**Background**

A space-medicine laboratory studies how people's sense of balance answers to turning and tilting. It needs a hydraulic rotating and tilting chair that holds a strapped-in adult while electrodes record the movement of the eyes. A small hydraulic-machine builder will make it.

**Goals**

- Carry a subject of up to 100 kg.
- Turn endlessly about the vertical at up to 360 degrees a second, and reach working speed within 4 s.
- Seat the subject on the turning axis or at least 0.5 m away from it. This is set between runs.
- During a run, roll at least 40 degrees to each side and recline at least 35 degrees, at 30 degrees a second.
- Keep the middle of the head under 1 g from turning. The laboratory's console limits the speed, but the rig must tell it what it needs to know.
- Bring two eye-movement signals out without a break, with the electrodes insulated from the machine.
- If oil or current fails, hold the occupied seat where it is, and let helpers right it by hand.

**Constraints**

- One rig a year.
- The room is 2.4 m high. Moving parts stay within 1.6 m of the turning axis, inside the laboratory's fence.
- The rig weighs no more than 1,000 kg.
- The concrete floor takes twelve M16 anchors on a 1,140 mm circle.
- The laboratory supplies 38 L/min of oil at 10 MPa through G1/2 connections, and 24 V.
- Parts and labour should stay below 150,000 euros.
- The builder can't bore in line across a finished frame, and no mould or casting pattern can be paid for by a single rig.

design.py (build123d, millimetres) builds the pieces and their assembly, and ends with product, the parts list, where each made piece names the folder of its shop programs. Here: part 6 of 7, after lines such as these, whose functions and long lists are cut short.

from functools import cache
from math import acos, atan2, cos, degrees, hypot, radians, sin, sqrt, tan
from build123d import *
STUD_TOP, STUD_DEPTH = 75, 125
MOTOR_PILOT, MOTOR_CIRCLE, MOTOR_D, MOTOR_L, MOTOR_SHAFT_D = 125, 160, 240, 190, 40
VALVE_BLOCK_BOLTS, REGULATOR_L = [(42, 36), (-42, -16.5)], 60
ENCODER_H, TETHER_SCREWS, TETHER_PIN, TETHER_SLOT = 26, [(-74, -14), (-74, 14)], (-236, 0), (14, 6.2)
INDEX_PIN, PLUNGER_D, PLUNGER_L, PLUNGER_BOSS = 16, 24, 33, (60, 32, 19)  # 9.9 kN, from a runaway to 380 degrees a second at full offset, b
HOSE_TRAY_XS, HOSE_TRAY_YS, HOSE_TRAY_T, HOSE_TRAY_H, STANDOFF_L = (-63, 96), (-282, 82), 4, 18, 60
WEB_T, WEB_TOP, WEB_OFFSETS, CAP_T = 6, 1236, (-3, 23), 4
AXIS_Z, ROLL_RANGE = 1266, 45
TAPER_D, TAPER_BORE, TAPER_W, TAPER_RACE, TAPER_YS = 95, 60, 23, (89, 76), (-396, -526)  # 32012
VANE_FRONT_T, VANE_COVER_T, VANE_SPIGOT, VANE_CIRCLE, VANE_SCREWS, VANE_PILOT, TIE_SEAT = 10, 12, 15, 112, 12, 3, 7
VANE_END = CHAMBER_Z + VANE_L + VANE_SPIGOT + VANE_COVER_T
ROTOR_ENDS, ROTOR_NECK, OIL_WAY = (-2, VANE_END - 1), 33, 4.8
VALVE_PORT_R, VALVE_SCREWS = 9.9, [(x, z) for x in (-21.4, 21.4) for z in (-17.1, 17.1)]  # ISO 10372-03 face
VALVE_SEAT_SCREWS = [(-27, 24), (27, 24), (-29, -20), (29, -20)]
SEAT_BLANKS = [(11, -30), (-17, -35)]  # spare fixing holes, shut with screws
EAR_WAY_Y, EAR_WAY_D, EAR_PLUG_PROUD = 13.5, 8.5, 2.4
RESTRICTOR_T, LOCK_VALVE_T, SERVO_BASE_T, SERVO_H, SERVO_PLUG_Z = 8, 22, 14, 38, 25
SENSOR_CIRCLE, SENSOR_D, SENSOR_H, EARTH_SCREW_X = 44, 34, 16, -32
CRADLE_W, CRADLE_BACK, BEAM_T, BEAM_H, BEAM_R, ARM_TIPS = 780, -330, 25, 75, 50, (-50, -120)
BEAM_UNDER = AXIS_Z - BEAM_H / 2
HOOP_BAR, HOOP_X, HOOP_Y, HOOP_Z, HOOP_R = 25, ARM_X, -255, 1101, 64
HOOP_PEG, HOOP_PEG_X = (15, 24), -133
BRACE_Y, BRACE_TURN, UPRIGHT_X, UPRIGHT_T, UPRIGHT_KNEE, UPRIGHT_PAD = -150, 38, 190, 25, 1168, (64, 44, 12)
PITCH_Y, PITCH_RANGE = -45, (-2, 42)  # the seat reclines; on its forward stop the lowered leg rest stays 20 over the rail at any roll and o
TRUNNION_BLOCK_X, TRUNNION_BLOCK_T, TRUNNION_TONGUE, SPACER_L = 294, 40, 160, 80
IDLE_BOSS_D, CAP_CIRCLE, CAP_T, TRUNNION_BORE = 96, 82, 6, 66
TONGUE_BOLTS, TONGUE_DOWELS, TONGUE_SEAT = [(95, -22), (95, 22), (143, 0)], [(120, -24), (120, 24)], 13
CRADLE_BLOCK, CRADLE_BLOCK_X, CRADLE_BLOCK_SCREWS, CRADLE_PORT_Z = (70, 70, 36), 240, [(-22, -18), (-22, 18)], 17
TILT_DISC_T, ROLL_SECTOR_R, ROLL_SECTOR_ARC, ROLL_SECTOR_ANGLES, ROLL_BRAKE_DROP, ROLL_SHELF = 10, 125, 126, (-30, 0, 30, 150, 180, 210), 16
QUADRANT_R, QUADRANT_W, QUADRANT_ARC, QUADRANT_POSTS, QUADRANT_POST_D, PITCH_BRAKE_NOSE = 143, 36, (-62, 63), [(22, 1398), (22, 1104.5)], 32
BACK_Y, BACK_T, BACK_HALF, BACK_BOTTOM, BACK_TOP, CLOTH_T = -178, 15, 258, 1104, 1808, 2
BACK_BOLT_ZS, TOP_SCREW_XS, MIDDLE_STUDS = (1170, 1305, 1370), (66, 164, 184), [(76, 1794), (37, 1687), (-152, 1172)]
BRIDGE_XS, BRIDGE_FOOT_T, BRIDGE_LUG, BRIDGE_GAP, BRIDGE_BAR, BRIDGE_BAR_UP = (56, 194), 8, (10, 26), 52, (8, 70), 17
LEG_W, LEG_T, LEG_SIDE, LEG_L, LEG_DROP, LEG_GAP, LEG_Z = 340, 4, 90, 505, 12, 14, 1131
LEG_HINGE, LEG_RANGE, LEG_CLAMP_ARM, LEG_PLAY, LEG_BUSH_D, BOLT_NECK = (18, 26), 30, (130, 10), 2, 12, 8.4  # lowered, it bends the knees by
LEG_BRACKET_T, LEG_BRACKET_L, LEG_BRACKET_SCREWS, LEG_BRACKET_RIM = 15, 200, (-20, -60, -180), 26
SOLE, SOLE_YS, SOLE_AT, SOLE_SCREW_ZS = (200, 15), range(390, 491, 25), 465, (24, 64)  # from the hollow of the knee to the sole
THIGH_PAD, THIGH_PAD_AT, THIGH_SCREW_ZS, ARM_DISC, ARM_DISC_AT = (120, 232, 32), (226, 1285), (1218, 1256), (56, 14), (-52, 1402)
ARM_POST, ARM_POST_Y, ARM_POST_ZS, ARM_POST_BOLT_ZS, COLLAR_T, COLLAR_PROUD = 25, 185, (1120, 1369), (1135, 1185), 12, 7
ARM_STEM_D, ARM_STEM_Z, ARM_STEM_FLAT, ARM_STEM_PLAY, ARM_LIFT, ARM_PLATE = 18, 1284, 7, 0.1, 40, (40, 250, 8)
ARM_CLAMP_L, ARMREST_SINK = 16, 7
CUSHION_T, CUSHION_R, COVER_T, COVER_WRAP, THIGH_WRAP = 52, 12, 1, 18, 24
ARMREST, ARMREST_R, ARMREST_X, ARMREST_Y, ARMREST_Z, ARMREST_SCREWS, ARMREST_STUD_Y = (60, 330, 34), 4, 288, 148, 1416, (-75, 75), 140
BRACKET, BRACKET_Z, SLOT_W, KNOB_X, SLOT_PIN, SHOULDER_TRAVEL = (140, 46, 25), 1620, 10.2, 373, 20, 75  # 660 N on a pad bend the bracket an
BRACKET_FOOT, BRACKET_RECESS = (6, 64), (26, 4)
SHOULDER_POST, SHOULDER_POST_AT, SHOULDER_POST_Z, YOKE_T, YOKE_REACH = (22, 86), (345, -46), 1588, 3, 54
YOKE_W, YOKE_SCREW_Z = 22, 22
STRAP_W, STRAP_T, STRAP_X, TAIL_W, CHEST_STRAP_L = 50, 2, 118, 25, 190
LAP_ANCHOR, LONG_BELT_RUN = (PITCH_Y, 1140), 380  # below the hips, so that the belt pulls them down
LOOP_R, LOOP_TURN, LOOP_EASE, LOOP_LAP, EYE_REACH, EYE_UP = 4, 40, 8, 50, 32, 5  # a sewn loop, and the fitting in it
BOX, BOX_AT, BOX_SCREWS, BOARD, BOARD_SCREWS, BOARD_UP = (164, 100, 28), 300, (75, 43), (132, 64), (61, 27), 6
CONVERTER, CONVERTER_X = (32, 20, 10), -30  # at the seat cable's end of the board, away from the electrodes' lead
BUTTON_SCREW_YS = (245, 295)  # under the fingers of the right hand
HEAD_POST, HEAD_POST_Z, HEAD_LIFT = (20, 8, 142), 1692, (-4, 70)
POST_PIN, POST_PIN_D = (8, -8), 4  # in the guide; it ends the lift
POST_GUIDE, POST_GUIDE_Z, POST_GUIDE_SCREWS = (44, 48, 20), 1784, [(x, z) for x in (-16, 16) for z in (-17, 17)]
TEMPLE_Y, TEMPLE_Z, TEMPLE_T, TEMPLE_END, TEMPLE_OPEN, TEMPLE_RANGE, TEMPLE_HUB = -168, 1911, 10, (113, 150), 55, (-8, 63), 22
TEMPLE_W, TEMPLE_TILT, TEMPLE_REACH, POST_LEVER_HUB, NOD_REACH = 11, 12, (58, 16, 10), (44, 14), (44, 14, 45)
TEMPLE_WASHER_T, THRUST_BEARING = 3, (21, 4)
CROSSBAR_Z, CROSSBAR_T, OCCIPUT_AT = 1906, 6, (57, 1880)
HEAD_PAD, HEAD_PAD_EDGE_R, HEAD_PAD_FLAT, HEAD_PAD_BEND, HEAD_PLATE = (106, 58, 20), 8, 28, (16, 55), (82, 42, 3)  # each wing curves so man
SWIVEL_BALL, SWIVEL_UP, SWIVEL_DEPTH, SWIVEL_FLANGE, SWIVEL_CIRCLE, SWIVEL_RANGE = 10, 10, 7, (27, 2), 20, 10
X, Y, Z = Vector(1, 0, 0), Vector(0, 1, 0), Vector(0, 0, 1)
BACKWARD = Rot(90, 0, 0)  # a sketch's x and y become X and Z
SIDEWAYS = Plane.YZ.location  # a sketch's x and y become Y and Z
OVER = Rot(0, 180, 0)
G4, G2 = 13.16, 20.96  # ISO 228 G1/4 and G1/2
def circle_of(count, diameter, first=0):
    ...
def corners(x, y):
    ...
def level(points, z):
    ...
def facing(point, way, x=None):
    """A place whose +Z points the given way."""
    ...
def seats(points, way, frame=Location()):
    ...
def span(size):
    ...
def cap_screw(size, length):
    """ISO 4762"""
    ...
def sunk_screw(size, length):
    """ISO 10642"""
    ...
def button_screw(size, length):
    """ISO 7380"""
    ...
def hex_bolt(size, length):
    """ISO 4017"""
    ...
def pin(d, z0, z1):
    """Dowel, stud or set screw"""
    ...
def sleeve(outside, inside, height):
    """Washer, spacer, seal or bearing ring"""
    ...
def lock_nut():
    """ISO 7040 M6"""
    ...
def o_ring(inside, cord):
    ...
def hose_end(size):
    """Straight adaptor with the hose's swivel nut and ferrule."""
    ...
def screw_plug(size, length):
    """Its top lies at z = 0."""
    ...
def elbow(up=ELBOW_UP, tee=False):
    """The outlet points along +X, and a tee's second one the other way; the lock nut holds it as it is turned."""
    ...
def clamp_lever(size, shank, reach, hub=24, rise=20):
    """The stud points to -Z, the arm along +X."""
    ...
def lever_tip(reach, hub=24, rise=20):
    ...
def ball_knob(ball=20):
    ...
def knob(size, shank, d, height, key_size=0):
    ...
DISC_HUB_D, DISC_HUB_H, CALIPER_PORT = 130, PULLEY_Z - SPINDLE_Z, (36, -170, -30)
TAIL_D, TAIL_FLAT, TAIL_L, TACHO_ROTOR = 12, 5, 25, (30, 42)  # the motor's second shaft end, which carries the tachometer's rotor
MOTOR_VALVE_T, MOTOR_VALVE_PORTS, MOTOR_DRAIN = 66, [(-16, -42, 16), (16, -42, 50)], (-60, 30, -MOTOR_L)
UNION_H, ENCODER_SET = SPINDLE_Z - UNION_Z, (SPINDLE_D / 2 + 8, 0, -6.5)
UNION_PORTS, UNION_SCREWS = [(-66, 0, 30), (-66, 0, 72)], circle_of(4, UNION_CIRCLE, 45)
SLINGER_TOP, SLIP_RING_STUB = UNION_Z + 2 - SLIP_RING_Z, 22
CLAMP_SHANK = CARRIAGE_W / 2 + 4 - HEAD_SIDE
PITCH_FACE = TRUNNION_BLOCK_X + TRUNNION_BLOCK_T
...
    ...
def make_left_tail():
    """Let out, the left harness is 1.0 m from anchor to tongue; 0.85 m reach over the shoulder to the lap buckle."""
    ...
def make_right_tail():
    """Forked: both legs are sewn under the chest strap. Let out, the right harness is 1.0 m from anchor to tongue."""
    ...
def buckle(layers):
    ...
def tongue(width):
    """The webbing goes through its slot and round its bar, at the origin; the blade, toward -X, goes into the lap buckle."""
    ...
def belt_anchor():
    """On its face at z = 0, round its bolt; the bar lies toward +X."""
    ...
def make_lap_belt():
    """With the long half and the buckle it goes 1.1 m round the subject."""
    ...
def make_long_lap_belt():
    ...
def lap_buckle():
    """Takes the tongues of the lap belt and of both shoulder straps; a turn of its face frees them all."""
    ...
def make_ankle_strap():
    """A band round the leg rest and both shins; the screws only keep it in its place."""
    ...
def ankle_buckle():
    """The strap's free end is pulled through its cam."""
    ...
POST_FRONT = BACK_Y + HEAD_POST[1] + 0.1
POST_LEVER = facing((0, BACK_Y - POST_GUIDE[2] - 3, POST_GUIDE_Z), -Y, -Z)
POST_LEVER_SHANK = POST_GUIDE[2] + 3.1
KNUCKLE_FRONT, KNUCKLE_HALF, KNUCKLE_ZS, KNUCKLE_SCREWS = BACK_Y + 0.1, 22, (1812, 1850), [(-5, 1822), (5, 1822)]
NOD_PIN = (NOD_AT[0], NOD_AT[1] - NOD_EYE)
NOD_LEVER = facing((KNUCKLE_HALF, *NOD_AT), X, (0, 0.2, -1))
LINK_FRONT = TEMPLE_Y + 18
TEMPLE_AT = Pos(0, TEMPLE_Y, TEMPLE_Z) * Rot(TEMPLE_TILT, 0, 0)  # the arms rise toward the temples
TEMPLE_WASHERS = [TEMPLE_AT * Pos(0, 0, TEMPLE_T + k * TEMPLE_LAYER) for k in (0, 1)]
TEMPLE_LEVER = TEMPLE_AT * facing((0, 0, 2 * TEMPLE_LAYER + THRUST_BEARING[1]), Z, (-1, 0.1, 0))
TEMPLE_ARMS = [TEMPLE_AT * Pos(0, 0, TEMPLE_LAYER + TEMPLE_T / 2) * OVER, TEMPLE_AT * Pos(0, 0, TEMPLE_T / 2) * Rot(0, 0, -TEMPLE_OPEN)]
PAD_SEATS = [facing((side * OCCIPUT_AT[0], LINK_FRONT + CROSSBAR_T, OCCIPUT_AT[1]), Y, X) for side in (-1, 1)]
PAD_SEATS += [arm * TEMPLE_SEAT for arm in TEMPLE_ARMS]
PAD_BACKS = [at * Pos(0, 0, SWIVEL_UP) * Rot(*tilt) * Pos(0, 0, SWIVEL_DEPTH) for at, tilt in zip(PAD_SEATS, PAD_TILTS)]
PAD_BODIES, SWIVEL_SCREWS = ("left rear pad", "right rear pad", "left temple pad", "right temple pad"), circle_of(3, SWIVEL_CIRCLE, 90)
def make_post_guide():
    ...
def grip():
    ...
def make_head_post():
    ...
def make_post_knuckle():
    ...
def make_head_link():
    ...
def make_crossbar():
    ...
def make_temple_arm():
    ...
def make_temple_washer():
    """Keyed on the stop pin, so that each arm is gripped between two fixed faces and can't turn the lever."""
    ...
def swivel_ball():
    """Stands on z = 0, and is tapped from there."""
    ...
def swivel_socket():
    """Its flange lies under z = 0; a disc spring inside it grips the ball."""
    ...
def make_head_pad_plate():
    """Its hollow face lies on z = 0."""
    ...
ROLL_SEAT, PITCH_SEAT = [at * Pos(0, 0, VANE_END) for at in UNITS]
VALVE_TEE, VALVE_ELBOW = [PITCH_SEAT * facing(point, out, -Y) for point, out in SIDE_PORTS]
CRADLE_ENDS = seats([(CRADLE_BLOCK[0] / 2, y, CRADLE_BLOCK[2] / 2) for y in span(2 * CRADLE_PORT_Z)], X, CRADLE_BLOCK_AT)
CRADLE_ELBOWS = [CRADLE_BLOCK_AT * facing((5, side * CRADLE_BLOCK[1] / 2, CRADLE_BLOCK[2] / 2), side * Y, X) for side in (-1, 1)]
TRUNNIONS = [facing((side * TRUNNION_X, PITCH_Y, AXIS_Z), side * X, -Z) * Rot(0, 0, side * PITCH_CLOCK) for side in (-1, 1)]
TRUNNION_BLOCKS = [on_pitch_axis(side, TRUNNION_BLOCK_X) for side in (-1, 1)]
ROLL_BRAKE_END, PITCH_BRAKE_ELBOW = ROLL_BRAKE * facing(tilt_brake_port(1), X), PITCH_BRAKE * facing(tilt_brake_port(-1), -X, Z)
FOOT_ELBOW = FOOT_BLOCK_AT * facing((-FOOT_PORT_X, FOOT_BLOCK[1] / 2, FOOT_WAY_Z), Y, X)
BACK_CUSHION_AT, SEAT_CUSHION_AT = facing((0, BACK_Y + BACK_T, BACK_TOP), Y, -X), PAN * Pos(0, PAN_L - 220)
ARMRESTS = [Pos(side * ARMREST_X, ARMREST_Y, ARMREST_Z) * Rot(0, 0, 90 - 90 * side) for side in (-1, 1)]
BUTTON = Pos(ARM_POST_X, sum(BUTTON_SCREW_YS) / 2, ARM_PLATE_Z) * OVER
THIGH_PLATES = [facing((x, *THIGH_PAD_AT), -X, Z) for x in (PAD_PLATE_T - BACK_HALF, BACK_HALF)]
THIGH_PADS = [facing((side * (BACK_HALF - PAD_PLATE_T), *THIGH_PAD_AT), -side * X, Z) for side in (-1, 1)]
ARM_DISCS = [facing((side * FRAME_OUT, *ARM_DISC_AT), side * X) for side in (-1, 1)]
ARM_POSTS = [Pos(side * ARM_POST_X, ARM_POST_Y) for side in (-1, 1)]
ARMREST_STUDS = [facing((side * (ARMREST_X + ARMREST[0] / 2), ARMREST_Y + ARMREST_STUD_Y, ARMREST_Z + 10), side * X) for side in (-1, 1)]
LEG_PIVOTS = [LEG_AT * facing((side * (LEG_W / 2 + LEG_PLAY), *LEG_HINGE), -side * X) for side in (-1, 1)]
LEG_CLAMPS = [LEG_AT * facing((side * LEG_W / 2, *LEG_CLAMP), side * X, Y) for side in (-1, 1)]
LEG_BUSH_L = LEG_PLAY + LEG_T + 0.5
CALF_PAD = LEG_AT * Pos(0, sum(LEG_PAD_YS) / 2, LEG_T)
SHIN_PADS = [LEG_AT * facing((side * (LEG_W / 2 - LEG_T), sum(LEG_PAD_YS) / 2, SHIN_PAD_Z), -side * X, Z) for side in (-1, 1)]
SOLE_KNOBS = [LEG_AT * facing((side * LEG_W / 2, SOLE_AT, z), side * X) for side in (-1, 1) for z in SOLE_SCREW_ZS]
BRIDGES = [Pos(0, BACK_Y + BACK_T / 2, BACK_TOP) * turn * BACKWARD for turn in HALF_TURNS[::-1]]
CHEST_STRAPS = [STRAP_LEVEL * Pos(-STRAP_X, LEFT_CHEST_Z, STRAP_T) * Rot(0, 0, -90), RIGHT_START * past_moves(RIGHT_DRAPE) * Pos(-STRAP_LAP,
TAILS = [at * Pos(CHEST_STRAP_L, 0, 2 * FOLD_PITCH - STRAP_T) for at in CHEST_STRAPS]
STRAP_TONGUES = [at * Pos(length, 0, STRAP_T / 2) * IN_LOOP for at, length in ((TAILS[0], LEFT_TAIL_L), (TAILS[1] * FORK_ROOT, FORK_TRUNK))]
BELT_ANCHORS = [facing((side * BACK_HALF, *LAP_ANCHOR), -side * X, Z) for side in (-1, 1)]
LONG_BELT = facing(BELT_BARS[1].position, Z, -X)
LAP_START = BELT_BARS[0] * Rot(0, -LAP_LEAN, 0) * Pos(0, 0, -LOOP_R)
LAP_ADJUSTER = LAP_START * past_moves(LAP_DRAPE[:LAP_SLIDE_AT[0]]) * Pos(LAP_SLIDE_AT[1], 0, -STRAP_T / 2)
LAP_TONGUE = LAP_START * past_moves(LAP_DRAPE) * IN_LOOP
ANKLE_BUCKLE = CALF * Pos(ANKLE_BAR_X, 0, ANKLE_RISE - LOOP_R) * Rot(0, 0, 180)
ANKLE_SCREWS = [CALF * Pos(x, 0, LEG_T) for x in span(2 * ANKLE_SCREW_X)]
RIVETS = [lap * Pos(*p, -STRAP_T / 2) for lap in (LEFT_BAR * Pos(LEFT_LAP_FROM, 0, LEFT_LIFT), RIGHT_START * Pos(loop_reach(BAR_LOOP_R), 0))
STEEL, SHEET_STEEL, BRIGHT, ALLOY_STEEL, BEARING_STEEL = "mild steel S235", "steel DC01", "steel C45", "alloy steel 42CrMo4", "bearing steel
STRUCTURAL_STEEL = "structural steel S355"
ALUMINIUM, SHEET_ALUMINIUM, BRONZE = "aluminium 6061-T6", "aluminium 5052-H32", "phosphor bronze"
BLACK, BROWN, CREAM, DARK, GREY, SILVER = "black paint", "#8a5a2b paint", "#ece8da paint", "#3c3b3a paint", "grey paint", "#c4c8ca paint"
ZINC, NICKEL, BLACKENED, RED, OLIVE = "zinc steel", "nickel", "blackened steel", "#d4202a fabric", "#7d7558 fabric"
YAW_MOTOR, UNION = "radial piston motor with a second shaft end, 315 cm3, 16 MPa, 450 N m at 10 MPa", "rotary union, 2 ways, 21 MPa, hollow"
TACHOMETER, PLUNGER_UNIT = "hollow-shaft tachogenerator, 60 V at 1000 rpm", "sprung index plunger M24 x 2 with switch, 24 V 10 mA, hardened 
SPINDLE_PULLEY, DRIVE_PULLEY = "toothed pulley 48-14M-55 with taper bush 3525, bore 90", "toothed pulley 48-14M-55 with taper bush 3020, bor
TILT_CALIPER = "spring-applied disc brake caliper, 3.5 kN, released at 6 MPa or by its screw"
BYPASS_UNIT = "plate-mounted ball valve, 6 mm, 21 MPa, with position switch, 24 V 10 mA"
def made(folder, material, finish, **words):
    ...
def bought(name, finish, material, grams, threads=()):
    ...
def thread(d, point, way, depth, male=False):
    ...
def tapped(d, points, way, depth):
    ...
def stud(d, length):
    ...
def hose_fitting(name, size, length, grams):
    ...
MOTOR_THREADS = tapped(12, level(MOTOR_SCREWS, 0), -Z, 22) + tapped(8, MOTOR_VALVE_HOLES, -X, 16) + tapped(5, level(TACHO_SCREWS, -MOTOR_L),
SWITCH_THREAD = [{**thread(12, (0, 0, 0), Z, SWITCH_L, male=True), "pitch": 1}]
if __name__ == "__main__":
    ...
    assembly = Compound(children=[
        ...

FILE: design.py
        *[at * Pos(*p, VANE_END + 0.6) * o_ring(6, 1.5) for at in UNITS for p in FEEDS],  # Feed O-ring
        *[at * Pos(*p, VANE_END - TIE_SEAT) * cap_screw(6, 120) for at in UNITS for p in TIE_SCREWS],  # Tie screw
        ROLL_SEAT * make_roll_valve_seat(),  # Roll valve seat-1
        PITCH_SEAT * make_pitch_valve_seat(),  # Pitch valve seat-1
        *[ROLL_UNIT * Pos(*p, SENSOR_Z - 4) * cap_screw(6, 55) for p in ROLL_SEAT_SCREWS],  # End face screw
        *[at * Pos(0, 0, EAR_PLUG_PROUD) * screw_plug(10, 8) for at in seats(EAR_PLUGS, X, ROLL_SEAT)],  # Cross way plug
        *[at * Pos(*p, SENSOR_Z - 4) * cap_screw(6, 55) for at in UNITS for p in VALVE_SEAT_SCREWS],  # Valve seat screw
        *[at * Pos(EARTH_SCREW_X, 0, SENSOR_Z) * button_screw(4, 6) for at in UNITS],  # Bonding screw
        *[at * Pos(*p, SENSOR_Z) * button_screw(4, 6) for at in UNITS for p in SEAT_BLANKS],  # Blanking screw
        VALVE_ELBOW * elbow(),  # Valve elbow-1
        VALVE_TEE * elbow(tee=True),  # Valve tee-1
        *[at * VALVE_AT * make_restrictor_plate() for at in UNITS],  # Restrictor plate
        *[at * VALVE_AT * Pos(*p, 0.6) * o_ring(6, 1.5) for at in UNITS for p in circle_of(4, 2 * VALVE_PORT_R)],  # Port O-ring
        *[at * LOCK_VALVE_AT * lock_valve() for at in UNITS],  # Lock valve
        *[at * SERVO_AT * servo_valve() for at in UNITS],  # Servo valve
        *[at * SERVO_AT * Pos(*p, SERVO_BASE_T) * cap_screw(6, 55) for at in UNITS for p in VALVE_SCREWS],  # Servo valve screw
        *[at * Pos(0, 0, SENSOR_Z) * angle_sensor() for at in UNITS],  # Angle sensor
        *[at * Pos(0, 0, ROTOR_ENDS[1]) * magnet_stem() for at in UNITS],  # Angle sensor shaft
        *[at * Pos(*p, SENSOR_Z + 3) * cap_screw(3, 8) for at in UNITS for p in SENSOR_SCREWS],  # Sensor screw
        Pos(0, 0, AXIS_Z) * make_cradle_beam(),  # Cradle beam-1
        Pos(0, HOOP_Y) * BACKWARD * make_cradle_hoop(),  # Cradle hoop-1
        Pos(HOOP_PEG_X, HOOP_Y, HOOP_Z - HOOP_BAR / 2) * make_hoop_peg(),  # Hoop peg-1
        *[at * make_cradle_brace() for at in BRACES],  # Cradle brace
        *[Pos(x - UPRIGHT_T / 2, 0) * SIDEWAYS * make_cradle_upright() for x in (-UPRIGHT_X, UPRIGHT_X)],  # Cradle upright
        *[Pos(x, CRADLE_BACK + BEAM_T, BEAM_UNDER) * BACKWARD * make_upright_pad() for x in (-UPRIGHT_X, UPRIGHT_X)],  # Upright pad
        on_roll_axis(CRADLE_BACK) * make_cradle_hub(),  # Cradle hub-1
        *[on_pitch_axis(side, PITCH_FACE) * make_arm_spacer() for side in (-1, 1)],  # Arm spacer
        TRUNNION_BLOCKS[0] * make_trunnion_block(),  # Trunnion block-1
        TRUNNION_BLOCKS[1] * make_drive_trunnion_block(),  # Drive trunnion block-1
        *[at * Pos(*p, TONGUE_SEAT) * OVER * cap_screw(12, 50) for at in TRUNNION_BLOCKS for p in TONGUE_BOLTS],  # Trunnion block screw
        *[at * Pos(*p, TRUNNION_BLOCK_T - 25) * pin(10, 0, 50) for at in TRUNNION_BLOCKS for p in TONGUE_DOWELS],  # Trunnion block dowel
        PITCH_BRAKE * tilt_brake(-1),  # Pitch brake-1
        ROLL_BRAKE * tilt_brake(1),  # Roll brake-1
        *[at * bolt * hex_bolt(10, 25) for at in (ROLL_BRAKE, PITCH_BRAKE) for bolt in TILT_BRAKE_BOLTS],  # Tilt brake bolt
        *[at * elbow() for at in (FOOT_ELBOW, PITCH_BRAKE_ELBOW)],  # Brake elbow
        ROLL_BRAKE_END * hose_end(G4),  # Brake hose end-1
        *[at * pitch_bearing_ring(False) for at in TRUNNION_BLOCKS],  # Pitch bearing outer ring
        *[at * pitch_bearing_ring(True) for at in TRUNNION_BLOCKS],  # Pitch bearing inner ring
        on_pitch_axis(-1, PITCH_FACE) * make_trunnion_cap(),  # Trunnion cap-1
        *[on_pitch_axis(-1, PITCH_FACE) * Pos(*p, CAP_T) * cap_screw(6, 16) for p in CAP_SCREWS],  # Trunnion cap screw
        CRADLE_BLOCK_AT * make_cradle_manifold(),  # Cradle manifold-1
        *[CRADLE_BLOCK_AT * Pos(*p, CRADLE_BLOCK[2] - 9) * cap_screw(8, 40) for p in CRADLE_BLOCK_SCREWS],  # Cradle manifold screw
        *[at * hose_end(G4) for at in CRADLE_ENDS],  # Cradle hose end
        *[at * elbow() for at in CRADLE_ELBOWS],  # Cradle elbow
        TRUNNIONS[0] * make_idle_trunnion(),  # Idle trunnion-1
        TRUNNIONS[1] * make_drive_trunnion(),  # Drive trunnion-1
        *[at * Pos(*p) * OVER * sunk_screw(8, 30) for at in TRUNNIONS for p in TRUNNION_SCREWS],  # Trunnion screw
        *[at * Pos(*p) * pin(10, 0, 30) for at in TRUNNIONS for p in TRUNNION_DOWELS],  # Trunnion dowel
        *[on_pitch_axis(side, FRAME_OUT) * make_trunnion_spacer() for side in (-1, 1)],  # Trunnion spacer
        *[Pos(x, 0) * SIDEWAYS * make_side_frame() for x in (-FRAME_OUT, BACK_HALF)],  # Side frame
        *[facing((side * FRAME_OUT, *p), side * X) * cap_screw(8, 35) for side in (-1, 1) for p in FRAME_BOLTS],  # Frame screw
        *[facing((FRAME_OUT, *p), X) * make_quadrant_post() for p in QUADRANT_POSTS],  # Quadrant post
        Pos(QUADRANT_X, PITCH_Y, AXIS_Z) * SIDEWAYS * make_pitch_brake_quadrant(),  # Pitch brake quadrant-1
        *[facing((QUADRANT_X + TILT_DISC_T, *p), X) * cap_screw(12, 60) for p in QUADRANT_POSTS],  # Quadrant screw
        BACK_AT * make_back_plate(),  # Back plate-1
        *[BACK_AT * Pos(0, BRACKET_Z) * turn * make_slotted_bracket() for turn in HALF_TURNS],  # Slotted bracket
        PAN * make_seat_pan(),  # Seat pan-1
        *[Pos(x, 0) * SIDEWAYS * make_leg_bracket() for x in (-LEG_BRACKET_X, LEG_BRACKET_X)],  # Leg bracket
        *[PAN * Pos(*p) * sunk_screw(8, 30) for p in PAN_SCREWS],  # Leg bracket screw
        LEG_AT * Pos(0, LEG_L / 2) * make_leg_rest(),  # Leg rest-1
        *[at * sleeve(LEG_BUSH_D, 8.2, LEG_BUSH_L) for at in LEG_PIVOTS],  # Leg pivot bush
        *[at * Pos(0, 0, LEG_BUSH_L) * sleeve(16, 8.4, 1.6) for at in LEG_PIVOTS],  # Leg pivot washer
        *[at * Pos(0, 0, LEG_BUSH_L + 1.6) * button_screw(8, 20) for at in LEG_PIVOTS],  # Leg pivot screw
        *[at * Pos(0, 0, -LEG_T) * OVER * coach_bolt(35) for at in LEG_CLAMPS],  # Leg clamp bolt
        *[at * sleeve(24, 8.4, LEG_PLAY) for at in LEG_CLAMPS],  # Leg clamp washer
        *[at * Pos(0, 0, LEG_PLAY + LEG_BRACKET_T) * star_knob() for at in LEG_CLAMPS],  # Leg clamp knob
        CALF_PAD * make_calf_foam(),  # Calf foam-1
        CALF_PAD * make_calf_cover(),  # Calf cover-1
        *[at * make_shin_foam() for at in SHIN_PADS],  # Shin foam
        *[at * make_shin_cover() for at in SHIN_PADS],  # Shin cover
        LEG_AT * Pos(0, SOLE_AT) * BACKWARD * make_sole_plate(),  # Sole plate-1
        *[at * knob(8, 20, 30, 18) for at in SOLE_KNOBS],  # Sole knob
        CALF * make_ankle_strap(),  # Ankle strap-1
        ANKLE_BUCKLE * ankle_buckle(),  # Ankle buckle-1
        *[at * Pos(0, 0, -LEG_T - STRAP_T) * OVER * sleeve(18, 6.4, 1.6) for at in ANKLE_SCREWS],  # Ankle strap washer
        *[at * button_screw(6, 16) for at in ANKLE_SCREWS],  # Ankle strap screw
        *[at * Pos(0, 0, -LEG_T - STRAP_T - 1.6) * OVER * lock_nut() for at in ANKLE_SCREWS],  # Ankle strap nut
        BACK_AT * make_back_cloth(),  # Back cloth-1
        *[STRAP_LEVEL * Pos(*p) * sleeve(18, 6.4, 1.6) for p in ALL_STUDS],  # Cloth washer
        *[STRAP_LEVEL * Pos(*p, 1.6) * button_screw(6, 16) for p in ALL_STUDS],  # Cloth screw
        BACK_CUSHION_AT * make_back_foam(),  # Back foam-1
        BACK_CUSHION_AT * make_back_cover(),  # Back cover-1
        SEAT_CUSHION_AT * make_seat_foam(),  # Seat foam-1
        SEAT_CUSHION_AT * make_seat_cover(),  # Seat cover-1
        *[at * make_strap_bridge() for at in BRIDGES],  # Strap bridge
        *[at * facing((STRAP_X - BRIDGE_BAR[1] / 2, BRIDGE_BAR_UP, 0), X) * pin(BRIDGE_BAR[0], 0, BRIDGE_BAR[1]) for at in BRIDGES],  # Bridge bar
        *[at * facing((x, BRIDGE_FOOT_T, 0), Y) * cap_screw(6, 25) for at in BRIDGES for x in TOP_SCREW_XS],  # Top screw
        *[at * make_armrest() for at in ARMRESTS],  # Armrest
        *[at * Pos(ARMREST_HOLE_X, y, ARMREST[2] - ARMREST_SINK) * cap_screw(6, 35) for at in ARMRESTS for y in ARMREST_SCREWS],  # Armrest screw
        *[at * tapping_screw() for at in ARMREST_STUDS],  # Armrest stud
        *[at * make_armrest_disc() for at in ARM_DISCS],  # Armrest disc
        *[at * Pos(0, 0, ARM_DISC[1]) * sunk_screw(8, 30) for at in ARM_DISCS],  # Armrest disc screw
        *[at * Pos(0, 0, ARM_POST_ZS[1]) * make_armrest_post() for at in ARM_POSTS],  # Armrest post
        *[facing((side * (FRAME_OUT + ARM_POST), *p), side * X) * cap_screw(8, 40) for side in (-1, 1) for p in ARM_POST_BOLTS],  # Armrest post screw
        *[at * Pos(0, 0, COLLAR_Z) * make_post_collar() for at in ARM_POSTS],  # Post collar
        *[at * facing((0, -ARM_STEM_FLAT - ARM_CLAMP_L, COLLAR_Z), -Y) * knob(8, ARM_CLAMP_L, 20, 14, 6) for at in ARM_POSTS],  # Post collar screw
        *[at * Pos(0, 0, ARM_STEM_Z) * make_armrest_stem() for at in ARM_POSTS],  # Armrest stem
        *[at * Pos(0, 0, ARM_PLATE_Z) * make_armrest_plate() for at in ARM_POSTS],  # Armrest plate
        *[at * make_thigh_plate() for at in THIGH_PLATES],  # Thigh plate
        *[facing((side * (FRAME_OUT + ARM_POST), *p), side * X) * cap_screw(6, 50) for side in (-1, 1) for p in THIGH_SCREWS],  # Thigh plate screw
        *[at * make_thigh_foam() for at in THIGH_PADS],  # Thigh foam
        *[at * make_thigh_cover() for at in THIGH_PADS],  # Thigh cover
        BUTTON * stop_button(),  # Stop button-1
        *[Pos(ARM_POST_X, y, ARM_PLATE_Z - 3) * OVER * cap_screw(5, 10) for y in BUTTON_SCREW_YS],  # Stop button screw
        BOX_PLACE * make_electrode_box(),  # Electrode box-1
        *[BOX_PLACE * Pos(*p, BOX[2]) * cap_screw(4, 35) for p in corners(*BOX_SCREWS)],  # Box screw
        *[BOX_PLACE * facing((side * BOX[0] / 2, 0, 16), side * X) * grommet() for side in (-1, 1)],  # Grommet
        BOX_PLACE * Pos(0, 0, BOARD_UP) * make_amplifier_board(),  # Amplifier board-1
        BOX_PLACE * Pos(CONVERTER_X, 0, BOARD_UP + 1.6) * amplifier_converter(),  # Amplifier converter-1
        *[BOX_PLACE * Pos(*p) * sleeve(6, 3.2, BOARD_UP) for p in corners(*BOARD_SCREWS)],  # Board spacer
        *[BOX_PLACE * Pos(*p, BOARD_UP + 1.6) * cap_screw(3, 16) for p in corners(*BOARD_SCREWS)],  # Board screw
        *[at * make_shoulder_arm() for at in SHOULDER_ARMS],  # Shoulder arm
        *[at * facing((-SLOT_PIN, -7.5, 0), Y) * pin(10, 0, 20) for at in SHOULDER_ARMS],  # Shoulder dowel
        *[at * facing((0, BRACKET_RECESS[1] - BRACKET[2], 0), -Y) * knob(10, 35, 24, 18, 8) for at in SHOULDER_ARMS],  # Shoulder knob
        *[Pos(side * SHOULDER_POST_AT[0], SHOULDER_POST_AT[1], SHOULDER_POST_Z) * make_shoulder_post() for side in (-1, 1)],  # Shoulder post
        *[at * facing((SHOULDER_EYE[0], SHOULDER_EYE[1] + 19, 0), Y) * pin(6, -8, 0) for at in SHOULDER_ARMS],  # Post set screw
        *[at * YOKE_WEB * make_pad_yoke() for at in YOKES],  # Pad yoke
        *[at * facing((end * (SHOULDER_POST[1] / 2 + YOKE_T), 0, YOKE_REACH), end * X) * button_screw(6, 12) for at in YOKES for end in (-1, 1)],  # Yoke screw

        *[at * Pos(0, 0, COVER_T) * make_shoulder_plate() for at in SHOULDER_PADS],  # Shoulder plate
        *[at * YOKE_WEB * Pos(x, 0, YOKE_T) * button_screw(5, 10) for at in YOKES for x in span(2 * YOKE_SCREW_Z)],  # Shoulder plate screw
        *[at * make_shoulder_foam() for at in SHOULDER_PADS],  # Shoulder foam
        *[at * make_shoulder_cover() for at in SHOULDER_PADS],  # Shoulder cover
        LEFT_BAR * make_left_strap(),  # Left strap-1
        RIGHT_START * make_right_strap(),  # Right strap-1
        *[at * rivet_post() for at in RIVETS],  # Strap rivet
        *[at * Pos(0, 0, LAP_PITCH + STRAP_T) * rivet_screw() for at in RIVETS],  # Strap screw
        *[at * make_chest_strap() for at in CHEST_STRAPS],  # Chest strap
        TAILS[0] * make_left_tail(),  # Left tail-1
        TAILS[1] * make_right_tail(),  # Right tail-1
        *[at * tongue(TAIL_W) for at in STRAP_TONGUES],  # Strap tongue
        *[at * Pos(x, 0) * buckle(3) for at, first in zip(CHEST_STRAPS, (33, 24)) for x in (first, CHEST_STRAP_L - 28)],  # Strap buckle
        LAP_START * make_lap_belt(),  # Lap belt-1
        LAP_ADJUSTER * buckle(1),  # Lap adjuster-1
        LAP_TONGUE * tongue(STRAP_W),  # Lap tongue-1
        LONG_BELT * make_long_lap_belt(),  # Long lap belt-1
        LONG_BELT * Pos(LONG_BELT_RUN, 0) * Rot(0, 0, 180) * lap_buckle(),  # Lap buckle-1
        *[at * belt_anchor() for at in BELT_ANCHORS],  # Belt anchor
        *[at * Pos(0, 0, EYE_UP + 1.5) * sleeve(20, 10.5, 2) for at in BELT_ANCHORS],  # Lap belt washer
        *[at * Pos(0, 0, EYE_UP + 3.5) * hex_bolt(10, 25) for at in BELT_ANCHORS],  # Lap belt bolt
        BACK_AT * Pos(0, POST_GUIDE_Z) * make_post_guide(),  # Post guide-1
        BACK_AT * Pos(POST_PIN[0], POST_GUIDE_Z + POST_PIN[1], -6) * pin(POST_PIN_D, 0, 16),  # Post stop pin-1
        *[BACK_AT * Pos(*p, POST_GUIDE[2] - 6) * cap_screw(5, 25) for p in GUIDE_HOLES],  # Post guide screw
        POST_LEVER * clamp_lever(8, POST_LEVER_SHANK, 78, *POST_LEVER_HUB),  # Post lever-1
        POST_LEVER * lever_tip(48, *POST_LEVER_HUB) * grip(),  # Post lever grip-1
        Pos(0, POST_FRONT, HEAD_POST_Z) * BACKWARD * make_head_post(),  # Head post-1
        Location() * make_post_knuckle(),  # Post knuckle-1
        *[facing((x, POST_FRONT, z), Y) * cap_screw(5, 16) for x, z in KNUCKLE_SCREWS],  # Knuckle screw
        facing((-20, *NOD_PIN), X) * pin(5, 0, 40),  # Nod pin-1
        NOD_LEVER * clamp_lever(8, 42, *NOD_REACH),  # Nod lever-1
        NOD_LEVER * lever_tip(*NOD_REACH) * ball_knob(),  # Nod lever ball-1
        SIDEWAYS * make_head_link(),  # Head link-1
        Pos(0, LINK_FRONT + CROSSBAR_T) * BACKWARD * make_crossbar(),  # Crossbar-1
        *[facing((x, LINK_FRONT + CROSSBAR_T, CROSSBAR_Z), Y) * cap_screw(4, 12) for x in (-5, 5)],  # Crossbar screw
        TEMPLE_AT * Pos(0, -TEMPLE_HUB, -10) * pin(5, 0, 35),  # Temple stop pin-1
        *[at * make_temple_washer() for at in TEMPLE_WASHERS],  # Temple washer
        TEMPLE_LEVER * Pos(0, 0, -THRUST_BEARING[1]) * sleeve(THRUST_BEARING[0], 8.1, THRUST_BEARING[1]),  # Temple thrust bearing-1
        TEMPLE_LEVER * clamp_lever(8, 42, *TEMPLE_REACH),  # Temple lever-1
        TEMPLE_LEVER * lever_tip(*TEMPLE_REACH) * ball_knob(),  # Temple lever ball-1
        *[at * make_temple_arm() for at in TEMPLE_ARMS],  # Temple arm
        *[at * swivel_ball() for at in PAD_SEATS],  # Pad ball
        *[at * swivel_socket() for at in PAD_BACKS],  # Pad socket
        *[at * Pos(*p, -SWIVEL_FLANGE[1]) * OVER * button_screw(3, 5) for at in PAD_BACKS for p in SWIVEL_SCREWS],  # Pad socket screw
        *[at * Pos(0, 0, HEAD_PLATE[2]) * make_head_pad_plate() for at in PAD_BACKS],  # Head pad plate
        *[at * Pos(0, 0, HEAD_PLATE[2]) * make_head_foam() for at in PAD_BACKS],  # Head foam
        *[at * Pos(0, 0, HEAD_PLATE[2]) * make_head_cover() for at in PAD_BACKS],  # Head cover
        *[at * Pos(0, 0, -CROSSBAR_T) * OVER * button_screw(4, 16) for at in PAD_SEATS[:2]],  # Occiput pad screw
        *[at * Pos(0, 0, -TEMPLE_W) * OVER * button_screw(4, 20) for at in PAD_SEATS[2:]],  # Temple pad screw
    ])

    product = {
        "name": "Hydraulic rotating and tilting vestibular chair",
        "yearly": 1,
        "pieces": {
            "Floor flange": made("floor_flange", STEEL, BLACK),
            "Foot ring": made("foot_ring", STEEL, BLACK),
            "Right drum panel": made("right_drum_panel", STEEL, BROWN),
            "Front drum panel": made("front_drum_panel", STEEL, BROWN),
            "Left drum panel": made("left_drum_panel", STEEL, BROWN),
            "Bearing plate": made("bearing_plate", STEEL, BROWN),
            "Rib": made("rib", STEEL, BROWN),
            "Hatch cheek": made("hatch_cheek", STEEL, BROWN),
            "Hatch roof": made("hatch_roof", STEEL, BROWN),
            "Hatch sill": made("hatch_sill", STEEL, BROWN),
            "Hatch lug": made("hatch_lug", STEEL, BROWN),
            "Hatch frame": made("hatch_frame", STEEL, BROWN),
            "Hatch panel": made("hatch_panel", SHEET_STEEL, BROWN),
            "Hatch handle": made("hatch_handle", ALUMINIUM, "aluminium"),
            "Handle screw": {"bought": "ISO4762 M5x10"},
            "Hatch screw": {"bought": "ISO7380 M6x16", "finish": BROWN},
            "Port block": made("port_block", STEEL, BROWN),
            "Earth lug": bought("cable lug M6, 6 mm2", "tin", "copper", 3),
            "Earth screw": {"bought": "ISO4762 M6x10"},
            "Socket pad": made("socket_pad", STEEL, BROWN),
            "Socket": bought("circular connector, 61 ways, keyed, 24 V 5 A", "aluminium", "aluminium", 70),
            "Plug": bought("circular connector, 61 ways, keyed, 24 V 5 A", "aluminium", "aluminium", 90),
            "Socket screw": {"bought": "ISO4762 M4x10"},
            "Anchor stud": bought(f"resin-bonded concrete anchor M16, 8.8, {STUD_TOP + STUD_DEPTH} long, set {STUD_DEPTH} deep", ZINC, ALLOY_STEEL, 118, [thread(16, (0, 0, 0), -Z, STUD_TOP, male=True)]),
            "Anchor washer": {"bought": "ISO7089 M16"},
            "Anchor nut": {"bought": "ISO4032 M16"},
            "Levelling bolt": {"bought": "ISO4017 M12x30"},
            "Drip tray": made("drip_tray", SHEET_STEEL, BLACK),
            "Stop pendant": bought("emergency stop pendant, latching, 2 NC, 24 V 3 A", "light grey plastic", "ABS", 120),
            "Stop mushroom": bought("emergency stop pendant, latching, 2 NC, 24 V 3 A", "#d8362a plastic", "ABS", 25),
            "Main bearing outer ring": bought("crossed roller bearing RU445X, sealed", "steel", BEARING_STEEL, 20500),
            "Main bearing inner ring": bought("crossed roller bearing RU445X, sealed", "steel", BEARING_STEEL, 15100),
            "Outer ring screw": {"bought": "ISO4762 M12x50"},
            "Inner ring screw": {"bought": "ISO4762 M12x65"},
            "Hub plate": made("hub_plate", STEEL, BLACKENED),
            "Spindle": made("spindle", BRIGHT, BLACKENED),
            "Spindle screw": {"bought": "ISO4762 M10x40"},
            "Encoder stator": bought("hollow-shaft encoder, bore 100, 5000 lines, 24 V 0.1 A", "black paint", "aluminium", 800, tapped(5, level(TETHER_SCREWS, 0), Z, 12)),
            "Encoder rotor": bought("hollow-shaft encoder, bore 100, 5000 lines, 24 V 0.1 A", "steel", STEEL, 500, tapped(5, [ENCODER_SET], -X, 8)),
            "Encoder set screw": {"bought": "ISO4026 M5x8"},
            "Encoder tether": made("encoder_tether", SHEET_STEEL, ZINC),
            "Tether screw": {"bought": "ISO4762 M5x10"},
            "Tether pin": bought("shoulder screw ISO 7379 6 x 10, M5", BLACKENED, ALLOY_STEEL, 6, stud(5, 9.5)),
            "Spindle key": bought("parallel key DIN 6885 A 25 x 14 x 90", "steel", BRIGHT, 230),
            "Spindle pulley": bought(SPINDLE_PULLEY, BLACKENED, "cast iron", 10000),
            "Spindle bush": bought(SPINDLE_PULLEY, BLACKENED, "cast iron", 2400),
            "Brake disc": made("brake_disc", BRIGHT, "steel"),
            "Disc set screw": {"bought": "ISO4026 M10x20"},
            "Union rotor": bought(UNION, "steel", BRIGHT, 4700, tapped(30, [(0, 0, 2)], Z, 26)),
            "Union housing": bought(UNION, "aluminium", "aluminium", 2500, tapped(6, level(UNION_SCREWS, 0), Z, 14) + tapped(G4, UNION_PORTS, X, 12)),
            "Spindle O-ring": {"bought": "ORING 13x2"},
            "Union screw": {"bought": "ISO4762 M8x110"},
            "Torque arm": made("torque_arm", STEEL, ZINC),
            "Torque post": made("torque_post", STEEL, ZINC),
            "Torque post stud": {"bought": "ISO4026 M12x40"},
            "Slip ring spacer": made("slip_ring_spacer", ALUMINIUM, "aluminium"),
            "Oil slinger": made("oil_slinger", ALUMINIUM, "aluminium"),
            "Slip ring stator": bought("slip ring, 40 ways, 24 V 5 A", "aluminium", "aluminium", 2200),
            "Slip ring rotor": bought("slip ring, 40 ways, 24 V 5 A", "brass", "brass", 1400, [thread(30, (0, 0, SLINGER_TOP + SLIP_RING_STUB), -Z, SLIP_RING_STUB + 4, male=True)]),
            "Slip ring screw": {"bought": "ISO4762 M6x40"},
            "Shelf post": made("shelf_post", STEEL, ZINC),
            "Post top screw": {"bought": "ISO4762 M12x40"},
            "Shelf washer": bought("heavy washer DIN 7349 M12", ZINC, STEEL, 27),
            "Shelf screw": {"bought": "ISO4762 M12x45"},
            "Motor plate": made("motor_plate", STEEL, GREY),
            "Jack lug": made("jack_lug", STEEL, GREY),
            "Jack screw": {"bought": "ISO4017 M10x60"},
            "Jack nut": {"bought": "ISO4032 M10"},
            "Brake plate": made("brake_plate", STEEL, GREY),
            "Yaw motor": bought(YAW_MOTOR, "#3d5a80 paint", "cast iron", 30000, MOTOR_THREADS),
            "Yaw motor shaft": bought(YAW_MOTOR, "steel", ALLOY_STEEL, 2000, tapped(5, [(0, 0, -MOTOR_L - TAIL_L)], Z, 12)),
            "Motor screw": {"bought": "ISO4017 M12x40"},
            "Motor key": bought("parallel key DIN 6885 A 12 x 8 x 50", "steel", BRIGHT, 36),
            "Motor pulley": bought(DRIVE_PULLEY, BLACKENED, "cast iron", 11000),
            "Motor bush": bought(DRIVE_PULLEY, BLACKENED, "cast iron", 2600),
            "Belt": bought("toothed belt 1260-14M-55", "black rubber", "rubber CR", 700),
            "Yaw servo valve": bought("servo valve on its port block with cross-line reliefs at 12 MPa, 38 L/min, 21 MPa, coil 40 mA", "aluminium", "aluminium", 2100, tapped(G2, MOTOR_VALVE_PORTS, Y, 15)),
            "Yaw valve screw": {"bought": "ISO4762 M8x80"},
            "Tachometer": bought(TACHOMETER, "black paint", "aluminium", 720),
            "Tachometer rotor": bought(TACHOMETER, "steel", STEEL, 180),
            "Tachometer rotor screw": {"bought": "ISO4762 M5x25"},
            "Tachometer screw": {"bought": "ISO4762 M5x14"},
            "Brake caliper": bought("spring-applied disc brake caliper, 4 kN, released at 6 MPa", "#b02a20 paint", "ductile iron", 4000, tapped(G4, [CALIPER_PORT], Z, 12)),
            "Caliper screw": {"bought": "ISO4762 M12x30"},
            "Valve block": made("valve_block", ALUMINIUM, "aluminium"),
            "Flow regulator": bought("in-line flow regulator G1/2, pressure compensated, 20 L/min, 21 MPa", ZINC, STEEL, 230, stud(G2, 14) + tapped(G2, [(0, 0, REGULATOR_L)], -Z, 15)),
            "Valve block screw": {"bought": "ISO4762 M8x65"},
            "Second enabling valve": bought("sandwich solenoid valve 3/2 with spool switch, ISO 4401-03, 24 V 1.2 A, shut without current, plug with suppressor", "black paint", "cast iron", 1500),
            "Enabling valve": bought("solenoid valve 3/2 with spool switch, ISO 4401-03, 24 V 1.2 A, shut without current, plug with suppressor", "black paint", "cast iron", 1500),
            "Enabling valve screw": {"bought": "ISO4762 M5x90"},
            "Pressure switch": bought("pressure switch G1/4, 25 MPa, set to 1 MPa, 24 V 20 mA", "steel", "stainless steel 304", 120, stud(G4, 11)),
            "Supply coupling": hose_fitting("quick coupling G1/2 with hose end", G2, 14, 620),
            "Large hose end": hose_fitting("hose end with G1/2 adaptor", G2, 14, 210),
            "Base hose end": hose_fitting("hose end with G1/4 adaptor", G4, 11, 70),
            "Deck": made("deck", STEEL, DARK),
            "Rim": made("rim", SHEET_STEEL, CREAM),
            "Rim screw": {"bought": "ISO7380 M5x10"},
            "Deck sheet": made("deck_sheet", SHEET_STEEL, DARK),
            "Bed plate": made("bed_plate", STEEL, CREAM),
            "Rail foot": made("rail_foot", STEEL, SILVER),
            "Rail web": made("rail_web", STEEL, SILVER),
            "Rail head": made("rail_head", STEEL, "steel"),
            "Cross member": made("cross_member", STEEL, SILVER),
            "Stop block": made("stop_block", STEEL, SILVER),
            "Buffer": bought("rubber buffer 20 x 20 with M6 stud", "black rubber", "rubber NR", 14, stud(6, 16)),
            "Switch bracket": made("switch_bracket", STEEL, SILVER),
            "Centre switch": bought("inductive safety switch M12 x 1, 4 mm, 24 V 20 mA", NICKEL, "brass", 30, SWITCH_THREAD),
            "Switch nut": {"bought": "ISO4035 M12x1"},
            "Rail screw": {"bought": "ISO4762 M10x40"},
            "End plate": made("end_plate", STEEL, CREAM),
            "End tab": made("end_tab", SHEET_ALUMINIUM, "aluminium"),
            "Tab screw": {"bought": "ISO7380 M6x20"},
            "End plate screw": {"bought": "ISO7380 M6x16", "finish": CREAM},
            "Guide bar": made("guide_bar", STEEL, NICKEL),
            "Guide screw": {"bought": "ISO10642 M8x30"},
            "Guide knob": bought("thumb screw M6 x 14", "black plastic", "bakelite", 10, stud(6, 14)),
            "Guide stop screw": {"bought": "ISO4026 M6x12"},
            "Eye bar": made("eye_bar", STEEL, NICKEL),
            "Lifting eye": made("lifting_eye", STEEL, CREAM),
            "Eye screw": {"bought": "ISO4762 M8x45"},
            "Rail block": made("rail_block", ALUMINIUM, "aluminium"),
            "Rail block screw": {"bought": "ISO4762 M8x50"},
            "Rail hose end": hose_fitting("hose end with G1/4 adaptor", G4, 11, 70),
            "Rail elbow": hose_fitting("adjustable elbow G1/4, 12 mm", G4, 11, 110),
            "Tray standoff": bought("hexagon spacer M4 x 60, male and female", ZINC, STEEL, 26, stud(4, 8) + tapped(4, [(0, 0, STANDOFF_L)], -Z, 10)),
            "Hose tray": made("hose_tray", SHEET_ALUMINIUM, "aluminium"),
            "Tray screw": {"bought": "ISO10642 M4x12"},
            "Spindle elbow": hose_fitting("adjustable elbow G1/4, 12 mm", G4, 11, 110),
            "Carriage plate": made("carriage_plate", STEEL, CREAM),
            "Hose saddle": made("hose_saddle", ALUMINIUM, "aluminium"),
            "Saddle screw": {"bought": "ISO10642 M5x25"},
            "Left cheek": made("left_cheek", STEEL, CREAM),
            "Right cheek": made("right_cheek", STEEL, CREAM),
            "Carriage handle": bought("bow handle, 160 between holes", "black plastic", "aluminium", 150),
            "Carriage handle screw": {"bought": "ISO4762 M6x20"},
            "Plunger boss": made("plunger_boss", STEEL, CREAM),
            "Stop lug": made("stop_lug", STEEL, CREAM),
            "Slide": made("slide", BRONZE, "bronze"),
            "Slide liner": made("slide_liner", "PTFE", "white plastic"),
            "Liner screw": {"bought": "ISO10642 M4x10"},
            "Gib": made("gib", BRONZE, "bronze"),
            "Slide screw": {"bought": "ISO10642 M8x55", "finish": CREAM},
            "Rail clamp lever": bought("clamp lever M10 x 32 with brass pad and ball knob", "chrome", STEEL, 110, stud(10, CLAMP_SHANK)),
            "Rail clamp ball": bought("clamp lever M10 x 32 with brass pad and ball knob", "black plastic", "bakelite", 6),
            "Index plunger": bought(PLUNGER_UNIT, ZINC, STEEL, 120, stud(PLUNGER_D, PLUNGER_L)),
            "Index pin": bought(PLUNGER_UNIT, "chrome", ALLOY_STEEL, 165),
            "Pedestal foot": made("pedestal_foot", STEEL, CREAM),
            "Foot bolt": {"bought": "ISO4017 M10x35", "finish": CREAM},
            "Foot dowel": {"bought": "ISO2338 8x24"},
            "Lower post": made("lower_post", STEEL, CREAM),
            "Upper post": made("upper_post", STEEL, CREAM),
            "Post cap": made("post_cap", STEEL, CREAM),
            "Rear web": made("rear_web", STEEL, CREAM),
            "Front web": made("front_web", STEEL, CREAM),
            "Spine": made("spine", STEEL, CREAM),
            "Spine cap": made("spine_cap", STEEL, CREAM),
            "Ledge": made("ledge", STEEL, CREAM),
            "Manifold pad": made("manifold_pad", STEEL, CREAM),
            "Roll brake shelf": made("roll_brake_shelf", STEEL, CREAM),
            "Roll housing": made("roll_housing", STEEL, CREAM),
            "Junction box": bought("terminal box with ten keyed sockets and their plugs, 40 ways, 24 V 5 A", "#ece8da paint", "aluminium", 650),
            "Junction box screw": {"bought": "ISO4762 M4x10"},
            "Foot manifold": made("foot_manifold", ALUMINIUM, "aluminium"),
            "Foot manifold screw": {"bought": "ISO4017 M8x55"},
            "Head manifold": made("head_manifold", ALUMINIUM, CREAM),
            "Head manifold screw": {"bought": "ISO4762 M6x75"},
            "Tube fitting": hose_fitting("tube coupling G1/4, 12 mm", G4, 11, 65),
            "Riser tube": made("riser_tube", STEEL, ZINC),
            "Feed fitting": bought("tube coupling G1/4, 12 mm", CREAM, STEEL, 65, stud(G4, 11)),
            "Pressure tube": made("pressure_tube", STEEL, CREAM),
            "Return tube": made("return_tube", STEEL, CREAM),
            "Manifold plug": hose_fitting("socket screw plug G1/4 with sealing coat", G4, 8, 7),
            "Foot hose end": hose_fitting("hose end with G1/4 adaptor", G4, 11, 70),
            "Pedestal hose end": hose_fitting("hose end with G1/4 adaptor", G4, 11, 70),
            "Pedestal elbow": hose_fitting("adjustable elbow G1/4, 12 mm", G4, 11, 110),
            "Bypass valve": bought(BYPASS_UNIT, ZINC, STEEL, 420),
            "Bypass lever": bought(BYPASS_UNIT, "black paint", STEEL, 160),
            "Bypass valve screw": {"bought": "ISO4762 M5x25"},
            "Roll shaft": made("roll_shaft", ALLOY_STEEL, CREAM, threads=[thread(TAPER_BORE, Z * ROLL_THREAD[1], -Z, 15, male=True)]),
            "Roll brake sector": made("roll_brake_sector", BRIGHT, "steel"),
            "Sector screw": {"bought": "ISO10642 M8x25"},
            "Roll flange screw": {"bought": "ISO4762 M12x30"},
            "Grease nipple": bought("grease nipple DIN 71412 A M6", ZINC, STEEL, 3, stud(6, 5.5)),
            "Roll seal": bought("shaft seal 72 x 95 x 10", "black rubber", "rubber NBR", 45),
            "Roll bearing cup": bought("tapered roller bearing 32012", "steel", BEARING_STEEL, 220),
            "Roll bearing cone": bought("tapered roller bearing 32012", "steel", BEARING_STEEL, 370),
            "Locknut": bought("self-locking nut KM12, M60 x 2", BLACKENED, BRIGHT, 170, [thread(TAPER_BORE, (0, 0, 0), Z, 11)]),
            "Vane front plate": made("vane_front_plate", BRIGHT, CREAM),
            "Vane barrel": made("vane_barrel", BRIGHT, CREAM),
            "Vane end cover": made("vane_end_cover", BRIGHT, CREAM),
            "Pitch front plate": made("pitch_front_plate", BRIGHT, CREAM),
            "Pitch end cover": made("pitch_end_cover", BRIGHT, CREAM),
            "Vane rotor": made("vane_rotor", ALLOY_STEEL, "steel"),
            "Rotor bush": bought("wrapped bronze bush ISO 3547, 50 x 55 x 15", "bronze", BRONZE, 54),
            "Divider": made("divider", BRONZE, "bronze"),
            "Pitch divider": made("pitch_divider", BRONZE, "bronze"),
            "Vane seal": made("vane_seal", "rubber NBR", "black rubber"),
            "Divider seal": made("divider_seal", "rubber NBR", "black rubber"),
            "Divider dowel": bought("hardened dowel ISO 8734 6 x 20", "steel", BEARING_STEEL, 4.4),
            "Barrel O-ring": {"bought": "ORING 92x2.5"},
            "Hub seal": made("hub_seal", "PTFE", "white plastic"),
            "Hub square ring": bought("square-section sealing ring 61 x 2.5", "black rubber", "rubber NBR", 1.5),
            "Journal O-ring": {"bought": "ORING 50x2.5"},
            "Feed O-ring": {"bought": "ORING 6x1.5"},
            "Tie screw": {"bought": "ISO4762 M6x120"},
            "Roll valve seat": made("roll_valve_seat", BRIGHT, CREAM),
            "Pitch valve seat": made("pitch_valve_seat", BRIGHT, CREAM),
            "End face screw": {"bought": "ISO4762 M6x55"},
            "Cross way plug": hose_fitting("socket screw plug M10 with sealing coat", 10, 8, 4),
            "Valve seat screw": {"bought": "ISO4762 M6x55"},
            "Bonding screw": {"bought": "ISO7380 M4x6", "finish": "brass"},
            "Blanking screw": {"bought": "ISO7380 M4x6"},
            "Valve elbow": hose_fitting("adjustable elbow G1/4, 12 mm", G4, 11, 110),
            "Valve tee": hose_fitting("adjustable branch tee G1/4, 12 mm", G4, 11, 150),
            "Restrictor plate": made("restrictor_plate", ALUMINIUM, "#6a6a6c paint"),
            "Port O-ring": {"bought": "ORING 6x1.5"},
            "Lock valve": bought("sandwich lock valve ISO 10372-03, 21 MPa: two seated checks, opened by a supply over 5 MPa, reliefs at 12 MPa, hand release", "aluminium", "aluminium", 260),
            "Servo valve": bought("servo valve ISO 10372-03, 5 L/min, 21 MPa, coil 40 mA", "aluminium", "aluminium", 370),
            "Servo valve screw": {"bought": "ISO4762 M6x55"},
            "Angle sensor": bought("touchless magnetic absolute encoder, two channels, 24 V 20 mA", "aluminium", "aluminium", 35),
            "Angle sensor shaft": bought("encoder magnet on its stem, M5 x 10", "steel", "stainless steel 304", 20, stud(5, 10)),
            "Sensor screw": {"bought": "ISO4762 M3x8"},
            "Cradle beam": made("cradle_beam", STRUCTURAL_STEEL, CREAM),
            "Cradle hoop": made("cradle_hoop", STEEL, CREAM),
            "Hoop peg": made("hoop_peg", STEEL, CREAM),
            "Cradle brace": made("cradle_brace", STRUCTURAL_STEEL, CREAM),
            "Cradle upright": made("cradle_upright", STEEL, CREAM),
            "Upright pad": made("upright_pad", STEEL, CREAM),
            "Cradle hub": made("cradle_hub", STEEL, CREAM),
            "Arm spacer": made("arm_spacer", STEEL, CREAM),
            "Trunnion block": made("trunnion_block", STEEL, CREAM),
            "Drive trunnion block": made("drive_trunnion_block", STEEL, CREAM),
            "Trunnion block screw": {"bought": "ISO4762 M12x50"},
            "Trunnion block dowel": {"bought": "ISO2338 10x50"},
            "Pitch brake": bought(f"{TILT_CALIPER}, port on the left", CREAM, "aluminium", 1500, tapped(G4, [tilt_brake_port(-1)], X, 12)),
            "Roll brake": bought(f"{TILT_CALIPER}, port on the right", CREAM, "aluminium", 1500, tapped(G4, [tilt_brake_port(1)], -X, 12)),
            "Tilt brake bolt": {"bought": "ISO4017 M10x25"},
            "Brake elbow": hose_fitting("adjustable elbow G1/4, 12 mm", G4, 11, 110),
            "Brake hose end": hose_fitting("hose end with G1/4 adaptor", G4, 11, 70),
            "Pitch bearing outer ring": bought("ball bearing 61910-2RS", "steel", BEARING_STEEL, 75),
            "Pitch bearing inner ring": bought("ball bearing 61910-2RS", "steel", BEARING_STEEL, 55),
            "Trunnion cap": made("trunnion_cap", ALUMINIUM, CREAM),
            "Trunnion cap screw": {"bought": "ISO4762 M6x16"},
            "Cradle manifold": made("cradle_manifold", ALUMINIUM, CREAM),
            "Cradle manifold screw": {"bought": "ISO4762 M8x40"},
            "Cradle hose end": hose_fitting("hose end with G1/4 adaptor", G4, 11, 70),
            "Cradle elbow": hose_fitting("adjustable elbow G1/4, 12 mm", G4, 11, 110),
            "Idle trunnion": made("idle_trunnion", BRIGHT, NICKEL),
            "Drive trunnion": made("drive_trunnion", ALLOY_STEEL, NICKEL),
            "Trunnion screw": {"bought": "ISO10642 M8x30"},
            "Trunnion dowel": {"bought": "ISO2338 10x30"},
            "Trunnion spacer": made("trunnion_spacer", STEEL, NICKEL),
            "Side frame": made("side_frame", ALUMINIUM, "aluminium"),
            "Frame screw": {"bought": "ISO4762 M8x35", "finish": "chrome"},
            "Quadrant post": made("quadrant_post", STEEL, NICKEL),
            "Pitch brake quadrant": made("pitch_brake_quadrant", BRIGHT, "steel"),
            "Quadrant screw": {"bought": "ISO4762 M12x60"},
            "Back plate": made("back_plate", ALUMINIUM, "aluminium"),
            "Slotted bracket": made("slotted_bracket", ALUMINIUM, "aluminium"),
            "Seat pan": made("seat_pan", ALUMINIUM, "aluminium"),
            "Leg bracket": made("leg_bracket", ALUMINIUM, "aluminium"),
            "Leg bracket screw": {"bought": "ISO10642 M8x30"},
            "Leg rest": made("leg_rest", SHEET_ALUMINIUM, "aluminium"),
            "Leg pivot bush": bought("steel spacer 12 x 8.2 x 6.5", ZINC, STEEL, 3),
            "Leg pivot washer": {"bought": "ISO7089 M8"},
            "Leg pivot screw": {"bought": "ISO7380 M8x20"},
            "Leg clamp bolt": bought("cup head bolt with short square neck ISO 8678 M8 x 35", ZINC, STEEL, 19, [thread(8, (0, 0, -3), -Z, 32, male=True)]),
            "Leg clamp washer": bought("large washer ISO 7093 M8", ZINC, STEEL, 6),
            "Leg clamp knob": bought("star knob DIN 6336, 40 across, with steel hub M8", "black plastic", "bakelite", 30, tapped(8, [(0, 0, 0)], Z, 25)),
            "Calf foam": made("calf_foam", "foam", "#e2cf8e foam"),
            "Calf cover": made("calf_cover", "fabric", RED),
            "Shin foam": made("shin_foam", "foam", "#e2cf8e foam"),
            "Shin cover": made("shin_cover", "fabric", RED),
            "Sole plate": made("sole_plate", ALUMINIUM, "aluminium"),
            "Sole knob": bought("thumb screw M8 x 20", "black plastic", "bakelite", 22, stud(8, 20)),
            "Ankle strap": made("ankle_strap", "fabric", OLIVE),
            "Ankle buckle": bought("cam buckle, 38 mm, 2.5 kN", "chrome", "zinc", 70),
            "Ankle strap washer": bought("finishing washer M6, 18 across", "chrome", "brass", 3),
            "Ankle strap screw": {"bought": "ISO7380 M6x16"},
            "Ankle strap nut": {"bought": "ISO7040 M6"},
            "Back cloth": made("back_cloth", "fabric", RED),
            "Cloth washer": bought("finishing washer M6, 18 across", "chrome", "brass", 3),
            "Cloth screw": {"bought": "ISO7380 M6x16", "finish": "chrome"},
            "Back foam": made("back_foam", "foam", "#e2cf8e foam"),
            "Back cover": made("back_cover", "fabric", RED),
            "Seat foam": made("seat_foam", "foam", "#e2cf8e foam"),
            "Seat cover": made("seat_cover", "fabric", RED),
            "Strap bridge": made("strap_bridge", STEEL, NICKEL),
            "Bridge bar": bought("hardened dowel pin ISO 8734 8 x 70", "steel", BEARING_STEEL, 27),
            "Top screw": {"bought": "ISO4762 M6x25", "finish": "chrome"},
            "Armrest": made("armrest", "beech", "beech"),
            "Armrest screw": {"bought": "ISO4762 M6x35"},
            "Armrest stud": {"bought": "TAPPING 3.9x16", "finish": "chrome"},
            "Armrest disc": made("armrest_disc", ALUMINIUM, "aluminium"),
            "Armrest disc screw": {"bought": "ISO10642 M8x30"},
            "Armrest post": made("armrest_post", STEEL, NICKEL),
            "Armrest post screw": {"bought": "ISO4762 M8x40"},
            "Post collar": made("post_collar", STEEL, NICKEL),
